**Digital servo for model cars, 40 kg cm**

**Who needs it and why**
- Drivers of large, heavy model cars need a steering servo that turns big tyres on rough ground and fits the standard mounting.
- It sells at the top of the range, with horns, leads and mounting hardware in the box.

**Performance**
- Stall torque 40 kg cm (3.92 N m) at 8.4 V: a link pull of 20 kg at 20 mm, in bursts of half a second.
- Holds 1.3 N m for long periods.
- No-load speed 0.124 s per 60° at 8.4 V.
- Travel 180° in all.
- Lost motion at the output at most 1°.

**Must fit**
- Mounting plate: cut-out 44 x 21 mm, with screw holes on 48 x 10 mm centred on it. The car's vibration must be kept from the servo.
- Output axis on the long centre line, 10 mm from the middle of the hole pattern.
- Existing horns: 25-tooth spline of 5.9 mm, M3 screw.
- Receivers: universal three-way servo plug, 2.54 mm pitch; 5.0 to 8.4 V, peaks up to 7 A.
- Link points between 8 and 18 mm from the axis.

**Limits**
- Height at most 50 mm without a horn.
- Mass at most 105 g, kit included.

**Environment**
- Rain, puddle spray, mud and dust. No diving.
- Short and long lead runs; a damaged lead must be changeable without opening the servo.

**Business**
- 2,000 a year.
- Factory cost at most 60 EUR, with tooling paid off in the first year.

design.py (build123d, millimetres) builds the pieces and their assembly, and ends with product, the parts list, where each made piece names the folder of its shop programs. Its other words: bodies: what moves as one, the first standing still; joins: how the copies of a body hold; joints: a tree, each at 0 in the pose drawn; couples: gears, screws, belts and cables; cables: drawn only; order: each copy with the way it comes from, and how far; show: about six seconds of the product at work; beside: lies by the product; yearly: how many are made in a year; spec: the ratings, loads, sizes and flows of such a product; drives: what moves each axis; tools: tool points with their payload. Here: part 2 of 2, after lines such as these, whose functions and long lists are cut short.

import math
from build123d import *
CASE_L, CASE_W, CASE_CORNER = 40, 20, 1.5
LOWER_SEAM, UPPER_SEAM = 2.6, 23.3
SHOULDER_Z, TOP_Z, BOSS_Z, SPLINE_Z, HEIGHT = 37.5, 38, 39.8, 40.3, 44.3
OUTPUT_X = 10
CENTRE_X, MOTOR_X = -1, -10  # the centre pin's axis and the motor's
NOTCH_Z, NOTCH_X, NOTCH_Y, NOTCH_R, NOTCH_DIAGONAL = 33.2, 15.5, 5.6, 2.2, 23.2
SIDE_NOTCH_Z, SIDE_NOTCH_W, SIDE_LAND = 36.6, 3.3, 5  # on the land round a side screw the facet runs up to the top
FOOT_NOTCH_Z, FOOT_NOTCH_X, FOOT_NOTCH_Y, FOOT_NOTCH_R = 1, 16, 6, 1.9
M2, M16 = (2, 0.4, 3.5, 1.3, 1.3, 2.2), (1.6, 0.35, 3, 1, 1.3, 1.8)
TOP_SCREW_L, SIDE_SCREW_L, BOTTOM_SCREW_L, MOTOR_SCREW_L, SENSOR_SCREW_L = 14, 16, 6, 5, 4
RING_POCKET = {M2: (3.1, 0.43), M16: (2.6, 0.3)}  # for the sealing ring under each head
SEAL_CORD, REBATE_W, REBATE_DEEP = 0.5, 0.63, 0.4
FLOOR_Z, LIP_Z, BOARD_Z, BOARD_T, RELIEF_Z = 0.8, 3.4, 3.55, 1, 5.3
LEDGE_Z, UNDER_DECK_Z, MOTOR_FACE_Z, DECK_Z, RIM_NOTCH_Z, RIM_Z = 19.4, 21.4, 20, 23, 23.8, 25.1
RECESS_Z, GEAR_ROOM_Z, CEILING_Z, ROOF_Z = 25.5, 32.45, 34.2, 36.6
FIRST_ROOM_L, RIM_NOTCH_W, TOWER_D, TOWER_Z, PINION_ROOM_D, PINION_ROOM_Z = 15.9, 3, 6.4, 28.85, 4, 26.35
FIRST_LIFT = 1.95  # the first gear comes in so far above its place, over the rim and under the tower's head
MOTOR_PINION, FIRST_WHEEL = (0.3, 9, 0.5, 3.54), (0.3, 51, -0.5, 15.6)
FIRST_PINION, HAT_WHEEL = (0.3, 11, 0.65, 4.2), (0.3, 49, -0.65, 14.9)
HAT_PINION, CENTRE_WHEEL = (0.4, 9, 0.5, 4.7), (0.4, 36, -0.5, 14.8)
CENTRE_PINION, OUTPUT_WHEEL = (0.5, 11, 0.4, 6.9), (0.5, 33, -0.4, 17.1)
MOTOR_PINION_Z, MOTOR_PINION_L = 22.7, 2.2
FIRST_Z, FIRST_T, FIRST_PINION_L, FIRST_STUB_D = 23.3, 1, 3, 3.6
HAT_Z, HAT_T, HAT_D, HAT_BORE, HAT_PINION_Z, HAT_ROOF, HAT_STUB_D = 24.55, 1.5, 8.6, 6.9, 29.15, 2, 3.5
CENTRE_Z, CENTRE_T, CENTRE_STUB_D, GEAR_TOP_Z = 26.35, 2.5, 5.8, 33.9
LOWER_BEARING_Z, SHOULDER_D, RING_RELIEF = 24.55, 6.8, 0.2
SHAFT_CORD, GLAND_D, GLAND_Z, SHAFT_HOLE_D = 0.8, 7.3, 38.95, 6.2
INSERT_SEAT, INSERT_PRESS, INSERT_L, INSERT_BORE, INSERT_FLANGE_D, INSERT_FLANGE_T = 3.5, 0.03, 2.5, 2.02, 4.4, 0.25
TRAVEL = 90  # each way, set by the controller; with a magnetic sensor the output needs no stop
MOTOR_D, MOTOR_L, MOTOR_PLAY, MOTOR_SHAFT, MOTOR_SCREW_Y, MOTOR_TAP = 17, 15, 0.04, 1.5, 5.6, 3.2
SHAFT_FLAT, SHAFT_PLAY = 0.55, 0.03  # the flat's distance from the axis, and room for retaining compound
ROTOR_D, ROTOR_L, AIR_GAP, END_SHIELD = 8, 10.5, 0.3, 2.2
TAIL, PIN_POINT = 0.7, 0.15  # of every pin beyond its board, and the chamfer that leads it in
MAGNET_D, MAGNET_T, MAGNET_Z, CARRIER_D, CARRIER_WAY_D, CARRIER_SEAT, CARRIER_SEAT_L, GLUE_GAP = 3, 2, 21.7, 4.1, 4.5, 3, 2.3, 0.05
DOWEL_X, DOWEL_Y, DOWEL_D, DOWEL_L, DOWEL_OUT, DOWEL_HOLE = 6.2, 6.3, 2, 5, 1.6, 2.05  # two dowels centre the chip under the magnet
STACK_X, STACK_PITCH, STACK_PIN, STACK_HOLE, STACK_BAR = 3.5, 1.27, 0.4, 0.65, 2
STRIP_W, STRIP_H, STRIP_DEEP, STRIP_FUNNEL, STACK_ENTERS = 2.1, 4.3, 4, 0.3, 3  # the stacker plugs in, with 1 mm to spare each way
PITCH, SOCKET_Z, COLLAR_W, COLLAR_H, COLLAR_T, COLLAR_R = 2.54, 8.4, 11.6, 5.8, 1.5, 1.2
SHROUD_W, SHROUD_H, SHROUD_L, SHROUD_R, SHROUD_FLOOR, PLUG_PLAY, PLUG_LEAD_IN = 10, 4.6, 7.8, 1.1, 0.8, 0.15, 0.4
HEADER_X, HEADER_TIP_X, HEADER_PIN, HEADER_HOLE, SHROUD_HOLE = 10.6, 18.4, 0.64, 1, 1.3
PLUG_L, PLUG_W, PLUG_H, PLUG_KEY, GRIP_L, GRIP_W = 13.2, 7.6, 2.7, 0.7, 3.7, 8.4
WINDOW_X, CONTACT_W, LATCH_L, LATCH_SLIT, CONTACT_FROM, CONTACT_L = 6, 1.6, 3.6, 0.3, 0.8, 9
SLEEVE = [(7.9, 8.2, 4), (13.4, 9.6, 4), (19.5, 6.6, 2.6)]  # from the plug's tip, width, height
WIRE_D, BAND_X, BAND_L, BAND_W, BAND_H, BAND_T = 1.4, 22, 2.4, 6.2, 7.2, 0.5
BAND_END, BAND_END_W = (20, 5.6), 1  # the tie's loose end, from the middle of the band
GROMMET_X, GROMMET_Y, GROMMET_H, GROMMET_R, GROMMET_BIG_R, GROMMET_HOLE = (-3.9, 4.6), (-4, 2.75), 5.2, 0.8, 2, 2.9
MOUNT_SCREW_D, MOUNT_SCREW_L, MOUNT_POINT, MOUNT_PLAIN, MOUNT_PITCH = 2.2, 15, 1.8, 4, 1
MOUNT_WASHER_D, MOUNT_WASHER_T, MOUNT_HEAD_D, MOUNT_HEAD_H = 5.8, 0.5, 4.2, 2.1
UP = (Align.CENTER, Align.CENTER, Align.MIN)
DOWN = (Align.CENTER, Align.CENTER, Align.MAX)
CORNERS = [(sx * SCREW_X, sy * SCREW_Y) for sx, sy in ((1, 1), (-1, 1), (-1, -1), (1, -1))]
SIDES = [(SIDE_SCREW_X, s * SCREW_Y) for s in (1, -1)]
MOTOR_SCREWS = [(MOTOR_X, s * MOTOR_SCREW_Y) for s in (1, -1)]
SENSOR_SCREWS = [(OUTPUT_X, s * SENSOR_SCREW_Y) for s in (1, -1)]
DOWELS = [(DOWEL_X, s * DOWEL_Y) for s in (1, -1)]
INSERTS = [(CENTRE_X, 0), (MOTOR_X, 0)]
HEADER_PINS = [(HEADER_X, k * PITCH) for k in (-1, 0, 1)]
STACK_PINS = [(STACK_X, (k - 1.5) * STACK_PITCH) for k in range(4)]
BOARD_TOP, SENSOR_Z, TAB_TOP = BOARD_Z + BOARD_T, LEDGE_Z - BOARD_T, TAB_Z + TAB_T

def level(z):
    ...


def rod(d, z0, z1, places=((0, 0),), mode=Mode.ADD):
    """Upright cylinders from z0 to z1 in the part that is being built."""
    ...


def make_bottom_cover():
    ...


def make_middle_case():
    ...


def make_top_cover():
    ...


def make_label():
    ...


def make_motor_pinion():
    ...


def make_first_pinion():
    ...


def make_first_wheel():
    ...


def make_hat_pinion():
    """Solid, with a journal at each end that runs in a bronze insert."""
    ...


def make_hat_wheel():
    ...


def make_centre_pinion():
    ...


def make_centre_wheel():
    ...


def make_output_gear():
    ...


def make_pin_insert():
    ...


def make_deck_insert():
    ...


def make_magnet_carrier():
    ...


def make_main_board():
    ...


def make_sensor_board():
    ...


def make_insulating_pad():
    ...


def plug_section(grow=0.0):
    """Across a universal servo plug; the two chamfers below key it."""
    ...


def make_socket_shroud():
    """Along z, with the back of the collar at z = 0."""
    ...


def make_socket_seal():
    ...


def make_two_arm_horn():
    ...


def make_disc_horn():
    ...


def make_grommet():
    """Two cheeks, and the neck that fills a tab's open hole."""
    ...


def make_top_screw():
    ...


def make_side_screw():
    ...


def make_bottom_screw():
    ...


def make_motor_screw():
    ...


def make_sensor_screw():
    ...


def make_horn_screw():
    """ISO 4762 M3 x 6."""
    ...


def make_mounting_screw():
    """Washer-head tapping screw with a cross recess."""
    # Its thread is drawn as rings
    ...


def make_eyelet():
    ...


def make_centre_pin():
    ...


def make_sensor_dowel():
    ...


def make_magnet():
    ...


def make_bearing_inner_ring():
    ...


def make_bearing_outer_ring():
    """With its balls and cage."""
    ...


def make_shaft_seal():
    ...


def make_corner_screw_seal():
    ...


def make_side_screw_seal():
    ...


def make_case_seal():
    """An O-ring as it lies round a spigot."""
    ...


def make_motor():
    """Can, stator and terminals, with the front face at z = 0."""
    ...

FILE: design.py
def make_motor_rotor():
    with BuildPart() as rotor:
        rod(MOTOR_SHAFT, -MOTOR_L, MOTOR_PINION_Z + MOTOR_PINION_L - MOTOR_FACE_Z)
        chamfer(rotor.edges().group_by(Axis.Z)[-1], 0.15)
        rod(ROTOR_D, -END_SHIELD - AIR_GAP - ROTOR_L, -END_SHIELD - AIR_GAP)
        with Locations((SHAFT_FLAT, 0, MOTOR_PINION_Z - MOTOR_FACE_Z)):
            Box(MOTOR_SHAFT, MOTOR_SHAFT, 2 * MOTOR_PINION_L, align=(Align.MIN, Align.CENTER, Align.MIN), mode=Mode.SUBTRACT)
    return rotor.part


def make_board_stacker():
    """Hangs from the sensor board, whose underside is z = 0."""
    long = SENSOR_Z - BOARD_TOP - STRIP_H + STACK_ENTERS
    with BuildPart() as stacker:
        with Locations(*[(0, y, -long) for _, y in STACK_PINS]):
            Box(STACK_PIN, STACK_PIN, long + BOARD_T + TAIL, align=UP)
        chamfer(stacker.edges().group_by(Axis.Z)[0], PIN_POINT)
        with Locations((0, 0, -STACK_BAR), (0, 0, STRIP_DEEP - long)):
            Box(STACK_BAR, len(STACK_PINS) * STACK_PITCH, STACK_BAR, align=UP)
    return stacker.part


def make_stacker_socket():
    """A strip of spring contacts, each behind a funnel."""
    ways = [(0, y) for _, y in STACK_PINS]
    with BuildPart() as strip:
        Box(STRIP_W, len(ways) * STACK_PITCH, STRIP_H, align=UP)
        with BuildSketch(level(STRIP_H)):
            with Locations(*ways):
                Rectangle(STACK_PIN, STACK_PIN)
        extrude(amount=-STRIP_DEEP, mode=Mode.SUBTRACT)
        chamfer([edge for wire in strip.faces().sort_by(Axis.Z)[-1].inner_wires() for edge in wire.edges()], STRIP_FUNNEL)
        with Locations(*ways):
            Box(STACK_PIN, STACK_PIN, BOARD_T + TAIL, align=DOWN)
    return strip.part


def make_socket_pins():
    rise = SOCKET_Z - BOARD_TOP
    with BuildPart() as header:
        Box(PITCH, len(HEADER_PINS) * PITCH, PITCH, align=UP)
        with Locations(*[(0, y, -BOARD_T - TAIL) for _, y in HEADER_PINS]):
            Box(HEADER_PIN, HEADER_PIN, BOARD_T + TAIL + rise + HEADER_PIN / 2, align=UP)
        with Locations(*[(0, y, rise) for _, y in HEADER_PINS]):
            Box(HEADER_TIP_X - HEADER_X, HEADER_PIN, HEADER_PIN, align=(Align.MIN, Align.CENTER, Align.CENTER))
        chamfer(header.edges().group_by(Axis.X)[-1], PIN_POINT)
    return header.part


def plug(sleeved):
    """Universal servo plug: its tip at x = 0, the latches on top."""
    ways = [y for _, y in HEADER_PINS]
    with BuildPart() as part:
        extrude(Plane.YZ * plug_section(), PLUG_L)
        if sleeved:
            for x, wide, high in SLEEVE:
                with BuildSketch(Plane.YZ.offset(x)):
                    RectangleRounded(wide, high, 0.4)
            loft(ruled=True)
        else:
            with Locations((PLUG_L - GRIP_L / 2, 0, 0)):
                Box(GRIP_L, GRIP_W, PLUG_H)
        with Locations(*[(CONTACT_FROM + CONTACT_L / 2, y, 0) for y in ways]):
            Box(CONTACT_L, CONTACT_W, CONTACT_W, mode=Mode.SUBTRACT)
        with Locations(*[(0, y, 0) for y in ways]):
            Box(2 * CONTACT_FROM, 1, 1, mode=Mode.SUBTRACT)
        with Locations(*[(WINDOW_X, y, 0) for y in ways]):
            Box(CONTACT_W, CONTACT_W, PLUG_H, align=UP, mode=Mode.SUBTRACT)
        with Locations(*[(WINDOW_X, s * PLUG_W / 2, PLUG_H / 2) for s in (1, -1)]):
            Box(CONTACT_W, 0.6, PLUG_H, mode=Mode.SUBTRACT)
        if not sleeved:
            with Locations(*[(WINDOW_X + (CONTACT_W + LATCH_L) / 2, y + (LATCH_SLIT - CONTACT_W) / 2, 0) for y in ways]):
                Box(LATCH_L, LATCH_SLIT, PLUG_H, align=UP, mode=Mode.SUBTRACT)
    return part.part


def make_receiver_plug():
    return plug(False)


def make_servo_plug():
    return plug(True)


def make_plug_contact():
    with BuildPart() as contact:
        with Locations((CONTACT_FROM + CONTACT_L / 2, 0, 0)):
            Box(CONTACT_L, CONTACT_W, CONTACT_W)
        with Locations((CONTACT_FROM, 0, 0)):
            Box(2 * WINDOW_X, HEADER_PIN, HEADER_PIN, mode=Mode.SUBTRACT)
    return contact.part


def make_lead_band():
    with BuildPart() as band:
        with BuildSketch(Plane.YZ):
            RectangleRounded(BAND_W, BAND_H, 1.5)
            RectangleRounded(BAND_W - 2 * BAND_T, BAND_H - 2 * BAND_T, 1.5 - BAND_T, mode=Mode.SUBTRACT)
        extrude(amount=BAND_L / 2, both=True)
        for x, y, z in ((0, (BAND_W - BAND_T + BAND_END_W) / 2, 0), (*BAND_END, (BAND_END_W - BAND_H) / 2)):
            with BuildSketch(Plane.YZ.offset(x)):
                with Locations((y, z)):
                    Circle(BAND_END_W / 2)
        loft()
    return band.part


SERVO = Pos(0, 0, CASE_W / 2) * Rot(90, 0, 0)
SOCKET = SERVO * Location(Plane((CASE_L / 2, 0, SOCKET_Z), x_dir=(0, 1, 0), z_dir=(1, 0, 0)))
FLIP, HALF_TURN = Rot(180, 0, 0), Rot(0, 0, 180)


def inside(x, y, z):
    return SERVO * Pos(x, y, z)


def lying(x, y, turn, z=0):
    return Pos(x, y, z) * Rot(0, 0, turn)


HORNS = [lying(3.7, -67.5, -4), lying(72, -76, -4)]
EYELETS = [lying(x, y, 0) for x, y in ((-0.2, -90.4), (15, -91), (-0.8, -107.3), (15, -107.4))]
GROMMETS = [lying(x, y, turn, GROMMET_H / 2) * Rot(0, over, 0) for x, y, turn, over in ((30.5, -98.8, -1, 0), (47.5, -100.3, -4, 180), (31.1, -111.9, -3, 180), (46.4, -113.6, -9, 0))]
SCREW_LEAN = math.atan((MOUNT_WASHER_D - MOUNT_SCREW_D) / 2 / (MOUNT_SCREW_L - MOUNT_POINT))
MOUNT_SCREWS = [lying(x, y, turn, MOUNT_WASHER_D / 2 * math.cos(SCREW_LEAN)) * Rot(90 - math.degrees(SCREW_LEAN), 0, 0)
                for x, y, turn in ((69.3, -118.4, -2.5), (83, -119.6, -1.5), (94.6, -119, -3.5), (106.4, -119.8, -5.5))]
LONG_LEAD = lying(42.6, -17.7, -5.5)
RECEIVER_PLUGS = [lying(97.6, -26.5, -1.5, PLUG_H / 2), LONG_LEAD * lying(0.5, 0, -2.5, 8.2)]
SERVO_PLUGS = [lying(164.1, -30.4, 177, SLEEVE[0][2] / 2) * FLIP, LONG_LEAD * lying(0, -0.4, 0, 3.4)]
CONTACTS = [place * Pos(0, y, 0) for pair in zip(RECEIVER_PLUGS, SERVO_PLUGS) for place in pair for _, y in HEADER_PINS]

if __name__ == "__main__":
    insert, case_seal, top_screw, side_screw, bottom_screw = make_pin_insert(), make_case_seal(), make_top_screw(), make_side_screw(), make_bottom_screw()
    motor_screw, sensor_screw, corner_seal, side_seal = make_motor_screw(), make_sensor_screw(), make_corner_screw_seal(), make_side_screw_seal()
    inner_ring, outer_ring, grommet, eyelet, mounting_screw = make_bearing_inner_ring(), make_bearing_outer_ring(), make_grommet(), make_eyelet(), make_mounting_screw()
    receiver_plug, servo_plug, contact, sensor_dowel = make_receiver_plug(), make_servo_plug(), make_plug_contact(), make_sensor_dowel()
    assembly = Compound(children=[
        SERVO * make_middle_case(),  # Middle case-1
        SERVO * make_top_cover(),  # Top cover-1
        SERVO * make_bottom_cover(),  # Bottom cover-1
        inside(0, 0, TOP_Z) * make_label(),  # Label-1
        inside(0, 0, LOWER_SEAM + REBATE_DEEP / 2) * case_seal,  # Case seal-1
        inside(0, 0, UPPER_SEAM + REBATE_DEEP / 2) * case_seal,  # Case seal-2
        *[inside(x, y, NOTCH_Z) * top_screw for x, y in CORNERS],  # Top screw
        *[inside(x, y, SIDE_NOTCH_Z) * side_screw for x, y in SIDES],  # Side screw
        *[inside(x, y, FOOT_NOTCH_Z) * FLIP * bottom_screw for x, y in CORNERS],  # Bottom screw
        *[inside(x, y, z) * corner_seal for z in (NOTCH_Z - RING_POCKET[M2][1] / 2, FOOT_NOTCH_Z + RING_POCKET[M2][1] / 2) for x, y in CORNERS],  # Corner screw seal
        *[inside(x, y, SIDE_NOTCH_Z - RING_POCKET[M16][1] / 2) * side_seal for x, y in SIDES],  # Side screw seal
        inside(MOTOR_X, 0, MOTOR_FACE_Z) * make_motor(),  # Motor-1
        inside(MOTOR_X, 0, MOTOR_FACE_Z) * HALF_TURN * make_motor_rotor(),  # Motor rotor-1
        *[inside(x, y, DECK_Z) * motor_screw for x, y in MOTOR_SCREWS],  # Motor screw
        inside(MOTOR_X, 0, MOTOR_PINION_Z) * HALF_TURN * make_motor_pinion(),  # Motor pinion-1
        inside(CENTRE_X, 0, FIRST_Z) * HALF_TURN * make_first_wheel(),  # First wheel-1
        inside(CENTRE_X, 0, FIRST_Z) * HALF_TURN * make_first_pinion(),  # First pinion-1
        inside(MOTOR_X, 0, HAT_Z) * HALF_TURN * make_hat_wheel(),  # Hat wheel-1
        inside(MOTOR_X, 0, HAT_PINION_Z) * HALF_TURN * make_hat_pinion(),  # Hat pinion-1
        inside(CENTRE_X, 0, GEAR_TOP_Z) * FLIP * make_centre_wheel(),  # Centre wheel-1
        inside(CENTRE_X, 0, CENTRE_Z) * make_centre_pinion(),  # Centre pinion-1
        inside(OUTPUT_X, 0, LOWER_BEARING_Z) * make_output_gear(),  # Output gear-1
        inside(OUTPUT_X, 0, MAGNET_Z) * make_magnet_carrier(),  # Magnet carrier-1
        inside(OUTPUT_X, 0, MAGNET_Z) * make_magnet(),  # Magnet-1
        *[inside(OUTPUT_X, 0, z) * inner_ring for z in (LOWER_BEARING_Z, CEILING_Z)],  # Bearing inner ring
        *[inside(OUTPUT_X, 0, z) * outer_ring for z in (LOWER_BEARING_Z, CEILING_Z)],  # Bearing outer ring
        inside(OUTPUT_X, 0, GLAND_Z - SHAFT_CORD / 2) * make_shaft_seal(),  # Shaft seal-1
        inside(CENTRE_X, 0, DECK_Z) * make_deck_insert(),  # Deck insert-1
        inside(MOTOR_X, 0, TOWER_Z) * insert,  # Pin insert-1
        *[inside(x, y, CEILING_Z) * FLIP * insert for x, y in INSERTS],  # Pin insert
        inside(CENTRE_X, 0, DECK_Z - INSERT_L) * make_centre_pin(),  # Centre pin-1
        *[inside(x, y, LEDGE_Z - DOWEL_OUT) * sensor_dowel for x, y in DOWELS],  # Sensor dowel
        inside(0, 0, SENSOR_Z) * make_sensor_board(),  # Sensor board-1
        *[inside(x, y, SENSOR_Z) * FLIP * sensor_screw for x, y in SENSOR_SCREWS],  # Sensor screw
        inside(STACK_X, 0, SENSOR_Z) * make_board_stacker(),  # Board stacker-1
        inside(STACK_X, 0, BOARD_TOP) * make_stacker_socket(),  # Stacker socket-1
        inside(0, 0, BOARD_Z) * make_main_board(),  # Main board-1
        inside(HEADER_X, 0, BOARD_TOP) * make_socket_pins(),  # Socket pins-1
        SOCKET * make_socket_shroud(),  # Socket shroud-1
        SOCKET * Pos(0, 0, SHROUD_FLOOR - SHROUD_L) * make_socket_seal(),  # Socket seal-1
        inside(0, 0, FLOOR_Z) * make_insulating_pad(),  # Insulating pad-1
        HORNS[0] * make_two_arm_horn(),  # Two-arm horn-1
        HORNS[1] * make_disc_horn(),  # Disc horn-1
        lying(123.2, -119.5, -2, 2.75) * Rot(90, 0, 0) * make_horn_screw(),  # Horn screw-1
        *[place * grommet for place in GROMMETS],  # Grommet
        *[place * eyelet for place in EYELETS],  # Eyelet
        *[place * mounting_screw for place in MOUNT_SCREWS],  # Mounting screw
        *[place * receiver_plug for place in RECEIVER_PLUGS],  # Receiver plug
        *[place * servo_plug for place in SERVO_PLUGS],  # Servo plug
        *[place * contact for place in CONTACTS],  # Plug contact
        LONG_LEAD * Pos(BAND_X, 0, BAND_H / 2) * make_lead_band(),  # Lead band-1
    ])


def point(place):
    return [round(v, 3) for v in place.position]


def through(place, x, y, z, way):
    """A point of a wire, and its heading, both given in the frame of place."""
    at = place * Pos(x, y, z)
    return ["case", point(at), [round(v, 3) for v in (at * Pos(*way)).position - at.position]]


def short_wire(k):
    first, last = RECEIVER_PLUGS[0], SERVO_PLUGS[0]
    return [through(first, PLUG_L, k * PITCH, 0, (1, 0, 0)), through(first, 22, 0.8 + k * WIRE_D, -0.4, (1, 0, 0)), through(first, 38, 0.6 + k * WIRE_D, -0.2, (1, -0.05, 0)),
            through(last, SLEEVE[-1][0], k * WIRE_D, 0, (-1, 0, 0))]


def long_wire(k):
    """Folded in four layers, as (along, height, heading along, heading up)."""
    fold = [(BAND_X, 6, 1, 0), (36.4, 8, 1, 0), (40, 4.4, 0, -1), (36.4, 0.75, -1, 0), (BAND_X, 1.25, -1, 0), (16, 0.7, -1, 0), (1.6, 0.7, -1, 0), (-0.9, 3.4, 0, 1),
            (1.6, 6.1, 1, 0), (14, 6.1, 1, 0), (BAND_X, 4.6, 1, 0), (36.4, 6.5, 1, 0), (38.5, 4.4, 0, -1), (36.4, 2.3, -1, 0), (BAND_X, 3.1, -1, 0)]
    return [through(RECEIVER_PLUGS[1], PLUG_L, k * PITCH, 0, (1, 0, 0)), *[through(LONG_LEAD, x, k * WIRE_D - 0.06 * max(0, x - BAND_X), z, (u, 0, w)) for x, z, u, w in fold],
            through(SERVO_PLUGS[1], SLEEVE[-1][0], k * WIRE_D, 0, (-1, 0, 0))]


def copies(name, first, last=None):
    return [f"{name}-{k}" for k in (range(first, last + 1) if last else range(1, first + 1))]


def made(folder, material, finish):
    return {"folder": folder, "material": material, "finish": finish}


def screw(size, length):
    return {"bought": f"low head socket screw M{size[0]} x {length}, A2, with a locking patch", "material": "stainless steel 304", "finish": "stainless steel",
            "threads": [{"male": True, "d": size[0], "pitch": size[1], "from": [0, 0, 0], "to": [0, 0, -length]}]}


def seal(name):
    # O-rings are drawn round; their grooves squeeze them by 14 to 25 %
    return {"bought": name, "material": "rubber NBR", "finish": "black rubber"}


def hinge(name, x, z, **more):
    return {"name": name, "type": "hinge", "on": "case", "moves": name, "at": point(inside(x, 0, z)), "axis": OUT, **more}


def mesh(follower, driver, pinion, wheel, between):
    return {"follows": follower, "drive": driver, "ratio": -wheel[1] / pinion[1], "between": between}


def put(way, travel, *names):
    return {"put": list(names), "from": way, "travel": travel}


OUT, BACK, ABOVE = [0, -1, 0], [0, 1, 0], [0, 0, 1]
ALUMINIUM, GEAR_STEEL, WHEEL_STEEL, BRONZE, NYLON = "aluminium 6061-T6", "stainless steel 420", "stainless steel 303", "phosphor bronze", "PA6-GF30"
MOTOR = "brushless motor 17 x 15 with Hall sensors and a 1.5 mm D shaft, 8.4 V, 2900 rpm/V, 6 A and 19 mN m at stall"
BEARING, LEAD = "ball bearing 686, open, 6 x 13 x 3.5, greased", "three-wire servo lead with universal plugs"
KIT = ["Two-arm horn-1", "Disc horn-1", "Horn screw-1", *copies("Grommet", 4), *copies("Eyelet", 4), *copies("Mounting screw", 4)]
PLUGS = ["Receiver plug-1", "Servo plug-1", "Receiver plug-2", "Servo plug-2"]

product = {
    "name": "Brushless digital RC servo, 40 kg cm, with its kit",
    "yearly": 2000,
    "pieces": {
        "Middle case": made("middle_case", ALUMINIUM, "black anodised"),
        "Top cover": made("top_cover", ALUMINIUM, "black anodised"),
        "Bottom cover": made("bottom_cover", ALUMINIUM, "black anodised"),
        "Label": made("label", "PC", "#6f737a plastic"),  # printed with the hot-surface sign, ISO 7010 W017, 8 mm high
        "Output gear": made("output_gear", GEAR_STEEL, "stainless steel"),
        "Centre pinion": made("centre_pinion", GEAR_STEEL, "stainless steel"),
        "Centre wheel": made("centre_wheel", GEAR_STEEL, "stainless steel"),
        "Hat pinion": made("hat_pinion", GEAR_STEEL, "stainless steel"),
        "Hat wheel": made("hat_wheel", GEAR_STEEL, "stainless steel"),
        "First pinion": made("first_pinion", GEAR_STEEL, "stainless steel"),
        "First wheel": made("first_wheel", WHEEL_STEEL, "stainless steel"),
        "Motor pinion": made("motor_pinion", GEAR_STEEL, "stainless steel"),
        "Pin insert": made("pin_insert", BRONZE, "bronze"),
        "Deck insert": made("deck_insert", BRONZE, "bronze"),
        "Magnet carrier": made("magnet_carrier", "brass C360", "brass"),
        "Main board": made("main_board", "FR4", "green plastic"),
        "Sensor board": made("sensor_board", "FR4", "green plastic"),
        "Insulating pad": made("insulating_pad", "silicone", "grey rubber"),  # a filled, heat-conducting grade of 30 Shore 00
        "Socket shroud": made("socket_shroud", NYLON, "black plastic"),
        "Socket seal": made("socket_seal", "silicone", "black rubber"),
        "Two-arm horn": made("two_arm_horn", ALUMINIUM, "black anodised"),
        "Disc horn": made("disc_horn", NYLON, "black plastic"),
        "Grommet": made("grommet", "rubber NBR", "black rubber"),
        "Motor": {"bought": MOTOR, "material": "steel and copper", "finish": "nickel", "grams": 14,
                  "threads": [{"male": False, "d": M16[0], "pitch": M16[1], "from": [0, y, 0], "to": [0, y, -MOTOR_TAP]} for _, y in MOTOR_SCREWS]},
        "Motor rotor": {"bought": MOTOR, "material": "steel and neodymium", "finish": "steel", "grams": 4},
        "Bearing inner ring": {"bought": BEARING, "material": "bearing steel 100Cr6", "finish": "steel", "grams": 0.55},
        "Bearing outer ring": {"bought": BEARING, "material": "bearing steel 100Cr6", "finish": "steel", "grams": 1.35},
        "Centre pin": {"bought": "hardened dowel pin 2 m6 x 16, steel, ISO 8734", "material": "bearing steel 100Cr6", "finish": "steel"},
        "Sensor dowel": {"bought": "ISO2338 2x5", "finish": "stainless steel"},
        "Magnet": {"bought": "neodymium magnet N35SH 3 x 2, magnetised across, 150 C", "material": "neodymium", "finish": "nickel", "grams": 0.1},
        "Board stacker": {"bought": "board stacking pin header 1x4, 1.27 mm pitch", "material": "brass pins in nylon", "finish": "gold", "grams": 0.15},
        "Stacker socket": {"bought": "pin header, female 1x4, 1.27 mm pitch, 4.3 mm high", "material": "bronze contacts in PBT", "finish": "black plastic", "grams": 0.05},
        "Socket pins": {"bought": "pin header 1x3, 2.54 mm pitch, angled, raised", "material": "brass pins in nylon", "finish": "gold", "grams": 0.2},
        "Case seal": seal("O-ring 31 x 0.5 NBR"),
        "Shaft seal": seal("O-ring 6 x 0.8 NBR"),
        "Corner screw seal": seal("O-ring 2 x 0.5 NBR"),
        "Side screw seal": seal("O-ring 1.6 x 0.4 NBR"),
        "Top screw": screw(M2, TOP_SCREW_L),
        "Side screw": screw(M16, SIDE_SCREW_L),
        "Bottom screw": screw(M2, BOTTOM_SCREW_L),
        "Motor screw": screw(M16, MOTOR_SCREW_L),
        "Sensor screw": screw(M16, SENSOR_SCREW_L),
        "Horn screw": {"bought": "ISO4762 M3x6", "finish": "blackened steel"},
        "Mounting screw": {"bought": "washer head tapping screw 2.2 x 15, nickel plated", "material": "steel", "finish": "nickel"},
        "Eyelet": {"bought": "servo mounting eyelet 3.4 x 5, black nickel plated", "material": "brass C260", "finish": "blackened steel"},
        "Receiver plug": {"bought": LEAD, "material": "PA6", "finish": "black plastic"},
        "Servo plug": {"bought": LEAD, "material": "PA6", "finish": "black plastic"},
        "Plug contact": {"bought": LEAD, "material": "phosphor bronze", "finish": "gold", "grams": 0.06},
        "Lead band": {"bought": "rubber tie 7 x 2.4", "material": "rubber NR", "finish": "black rubber"},
    },
    "bodies": {
        "case": ["Middle case-1"],
        "output": ["Output gear-1", "Magnet carrier-1", "Magnet-1", "Bearing outer ring-1", "Bearing inner ring-2"],  # balls and cages go with the outer rings
        "centre gear": ["Centre pinion-1", "Centre wheel-1"],
        "hat gear": ["Hat pinion-1", "Hat wheel-1"],
        "first gear": ["First pinion-1", "First wheel-1"],
        "rotor": ["Motor rotor-1", "Motor pinion-1"],
    },
    # Glue is retaining compound on the motor shaft, heat-proof epoxy at the magnet and its carrier, a peelable silicone sealant
    # round the shroud, and their own adhesive backing on the label and the pad
    # For repair the shroud is drawn out; with the motor screws undone, main board and motor then unplug from the stacker as one.
    "joins": [
        ["Motor pinion-1", "Motor rotor-1", "glue"], ["First pinion-1", "First wheel-1", "press"], ["Hat pinion-1", "Hat wheel-1", "press"],
        ["Centre pinion-1", "Centre wheel-1", "press"], ["Magnet carrier-1", "Output gear-1", "glue"],
        ["Magnet-1", "Magnet carrier-1", "glue"], ["Bearing inner ring-1", "Middle case-1", "press"], ["Bearing outer ring-2", "Top cover-1", "press"],
        ["Pin insert-1", "Middle case-1", "press"], ["Pin insert-2", "Top cover-1", "press"], ["Pin insert-3", "Top cover-1", "press"],
        ["Deck insert-1", "Middle case-1", "press"], ["Centre pin-1", "Deck insert-1", "press"], *[[name, "Middle case-1", "press"] for name in copies("Sensor dowel", 2)],
        ["Socket shroud-1", "Middle case-1", "glue"], ["Label-1", "Top cover-1", "glue"],
        ["Insulating pad-1", "Bottom cover-1", "glue"], ["Board stacker-1", "Sensor board-1", "solder"], ["Stacker socket-1", "Main board-1", "solder"],
        ["Socket pins-1", "Main board-1", "solder"], ["Motor-1", "Main board-1", "solder"], ["Socket seal-1", "Socket shroud-1", "press"],
    ],
    "joints": [
        hinge("output", OUTPUT_X, CEILING_Z, range=[-TRAVEL, TRAVEL]),
        hinge("centre gear", CENTRE_X, GEAR_TOP_Z - CENTRE_T),
        hinge("hat gear", MOTOR_X, GEAR_TOP_Z - CENTRE_T),
        hinge("first gear", CENTRE_X, FIRST_Z + FIRST_T),
        hinge("rotor", MOTOR_X, MOTOR_FACE_Z - 1),
    ],
    "couples": [
        mesh("centre gear", "output", CENTRE_PINION, OUTPUT_WHEEL, ["Centre pinion-1", "Output gear-1"]),
        mesh("hat gear", "centre gear", HAT_PINION, CENTRE_WHEEL, ["Hat pinion-1", "Centre wheel-1"]),
        mesh("first gear", "hat gear", FIRST_PINION, HAT_WHEEL, ["First pinion-1", "Hat wheel-1"]),
        mesh("rotor", "first gear", MOTOR_PINION, FIRST_WHEEL, ["Motor pinion-1", "First wheel-1"]),
    ],
    # At 8.4 V, greased: 19 mN m x 303 x 0.68 = 3.9 N m at stall; 24,400 rpm / 303 = 484 degrees a second.
    # A third of the stall torque can be held for long (2 A, 5.6 W, the case near 80 C); sweeping under that load heats it until the controller lowers the current.
    "drives": [{"joint": "output", "by": ["Motor-1", "Motor rotor-1"], "rated": 1.3, "peak": 3.92, "speed": 484, "brake": False}],
    "tools": [{"on": "Output gear-1", "at": point(inside(OUTPUT_X, 0, HEIGHT)), "payload_kg": 20}],
    # Supply: 5 to 8.4 V, 6 A at stall and 6.53 A at most, from the receiver by either lead to the socket pins (J1: ground, plus, pulse).
    # Rail VBAT feeds three gate drivers and the six-transistor bridge, which reaches the motor by its three phase terminals (M1) and returns through the shunt.
    # Rail +3V3, 30 mA, from the regulator on the main board feeds the controller, the shunt's amplifier (0.25 V an ampere), the motor's Hall sensors
    # (five terminals of M1) and the angle chip, which the board stacker (J2) reaches. There is no brake, fan or stop button.
    # The controller sums the square of the current over 2 A: after 32 A2s (1 s of stall, 32 K in the winding) it folds back to 2 A until the sum has run down.
    # It keeps the current at 6.5 A at most, and from 85 C on the thermistor beside the motor's can lowers that limit evenly, to 1 A at 90 C and above.
    # It opens the bridge only over 12 A, which is a short circuit, and holds the last angle when the pulses stop. The universal plug bears 3 A for long
    "cables": [{"d": WIRE_D, "finish": "black rubber", "through": wire(k)} for wire in (short_wire, long_wire) for k in (-1, 0, 1)],
    "order": [
        {"put": ["Middle case-1"]},
        put(OUT, 10, "Deck insert-1", "Pin insert-1", *copies("Sensor dowel", 2)),
        {"group": "motor", "steps": [{"put": ["Motor-1", "Motor rotor-1"]}, put(OUT, 5, "Motor pinion-1")]},
        put(BACK, 28, "@motor"),
        put(OUT, 12, *copies("Motor screw", 2)),
        {"group": "sensor", "steps": [{"put": ["Sensor board-1"]}, put(BACK, 4, "Board stacker-1")]},
        put(BACK, 22, "@sensor"),
        put(BACK, 22, *copies("Sensor screw", 2)),
        {"group": "controller", "steps": [{"put": ["Main board-1"]}, put(OUT, 4, "Socket pins-1", "Stacker socket-1")]},
        put(BACK, 10, "@controller"),  # with heat paste on the thermistor; the motor is soldered once the board lies on its seat
        put([1, 0, 0], 10, "Socket shroud-1"),
        put([1, 0, 0], 10, "Socket seal-1"),
        {"group": "bottom", "steps": [{"put": ["Bottom cover-1"]}, put(OUT, 5, "Insulating pad-1", "Case seal-1"), put(BACK, 3, *copies("Corner screw seal", 5, 8))]},
        put(BACK, 5, "@bottom"),
        put(BACK, 9, *copies("Bottom screw", 4)),
        # Each wheel is pressed onto its pinion in a nest that clocks both by their teeth.
        # Gear grease, synthetic NLGI 2 with MoS2, 0.4 g in all: every bore, journal, end face and mesh is greased as its gear goes in, and the shaft seal too.
        {"group": "first gear", "steps": [{"put": ["First pinion-1"]}, put(BACK, 3, "First wheel-1")]},
        {"put": ["@first gear"], "path": [[0, -FIRST_LIFT, 0], [0, 0, CASE_W]]},
        put(OUT, 10, "Centre pin-1"),
        put(OUT, 6, "Bearing inner ring-1", "Bearing outer ring-1"),  # pressed by its inner ring
        {"group": "hat gear", "steps": [{"put": ["Hat wheel-1"]}, put(OUT, 4, "Hat pinion-1")]},
        put(OUT, 14, "@hat gear"),
        {"group": "output", "steps": [{"put": ["Output gear-1"]}, put(BACK, 8, "Magnet carrier-1"), put(BACK, 4, "Magnet-1")]},
        put(OUT, 17, "@output"),
        {"group": "centre gear", "steps": [{"put": ["Centre pinion-1"]}, put(OUT, 4, "Centre wheel-1")]},
        put(OUT, 19, "@centre gear"),
        put(OUT, 23, "Case seal-2"),
        {"group": "top", "steps": [{"put": ["Top cover-1"]}, put(BACK, 18, "Pin insert-2", "Pin insert-3", "Shaft seal-1"), put(BACK, 17, "Bearing inner ring-2", "Bearing outer ring-2"),
                                   put(OUT, 8, *copies("Corner screw seal", 4), *copies("Side screw seal", 2))]},
        put(OUT, 23, "@top"),
        put(OUT, 22, *copies("Top screw", 4), *copies("Side screw", 2)),
        put(OUT, 8, "Label-1"),
        put(ABOVE, 10, *KIT),
        put(ABOVE, 12, "Lead band-1", *PLUGS, *copies("Plug contact", len(CONTACTS))),  # the leads come made up, the long one folded and tied
    ],
    "beside": [*KIT, "Lead band-1"],
    "show": [{"move": {"output": angle}, "seconds": seconds} for angle, seconds in ((45, 0.8), (-45, 1), (TRAVEL, 1.4), (-TRAVEL, 1.8), (0, 1))],
    "spec": {"grams": 85, "volts": 8.4, "watts": 17, "loads": [{"joint": "output", "newton_metres": 3.92}]},
}
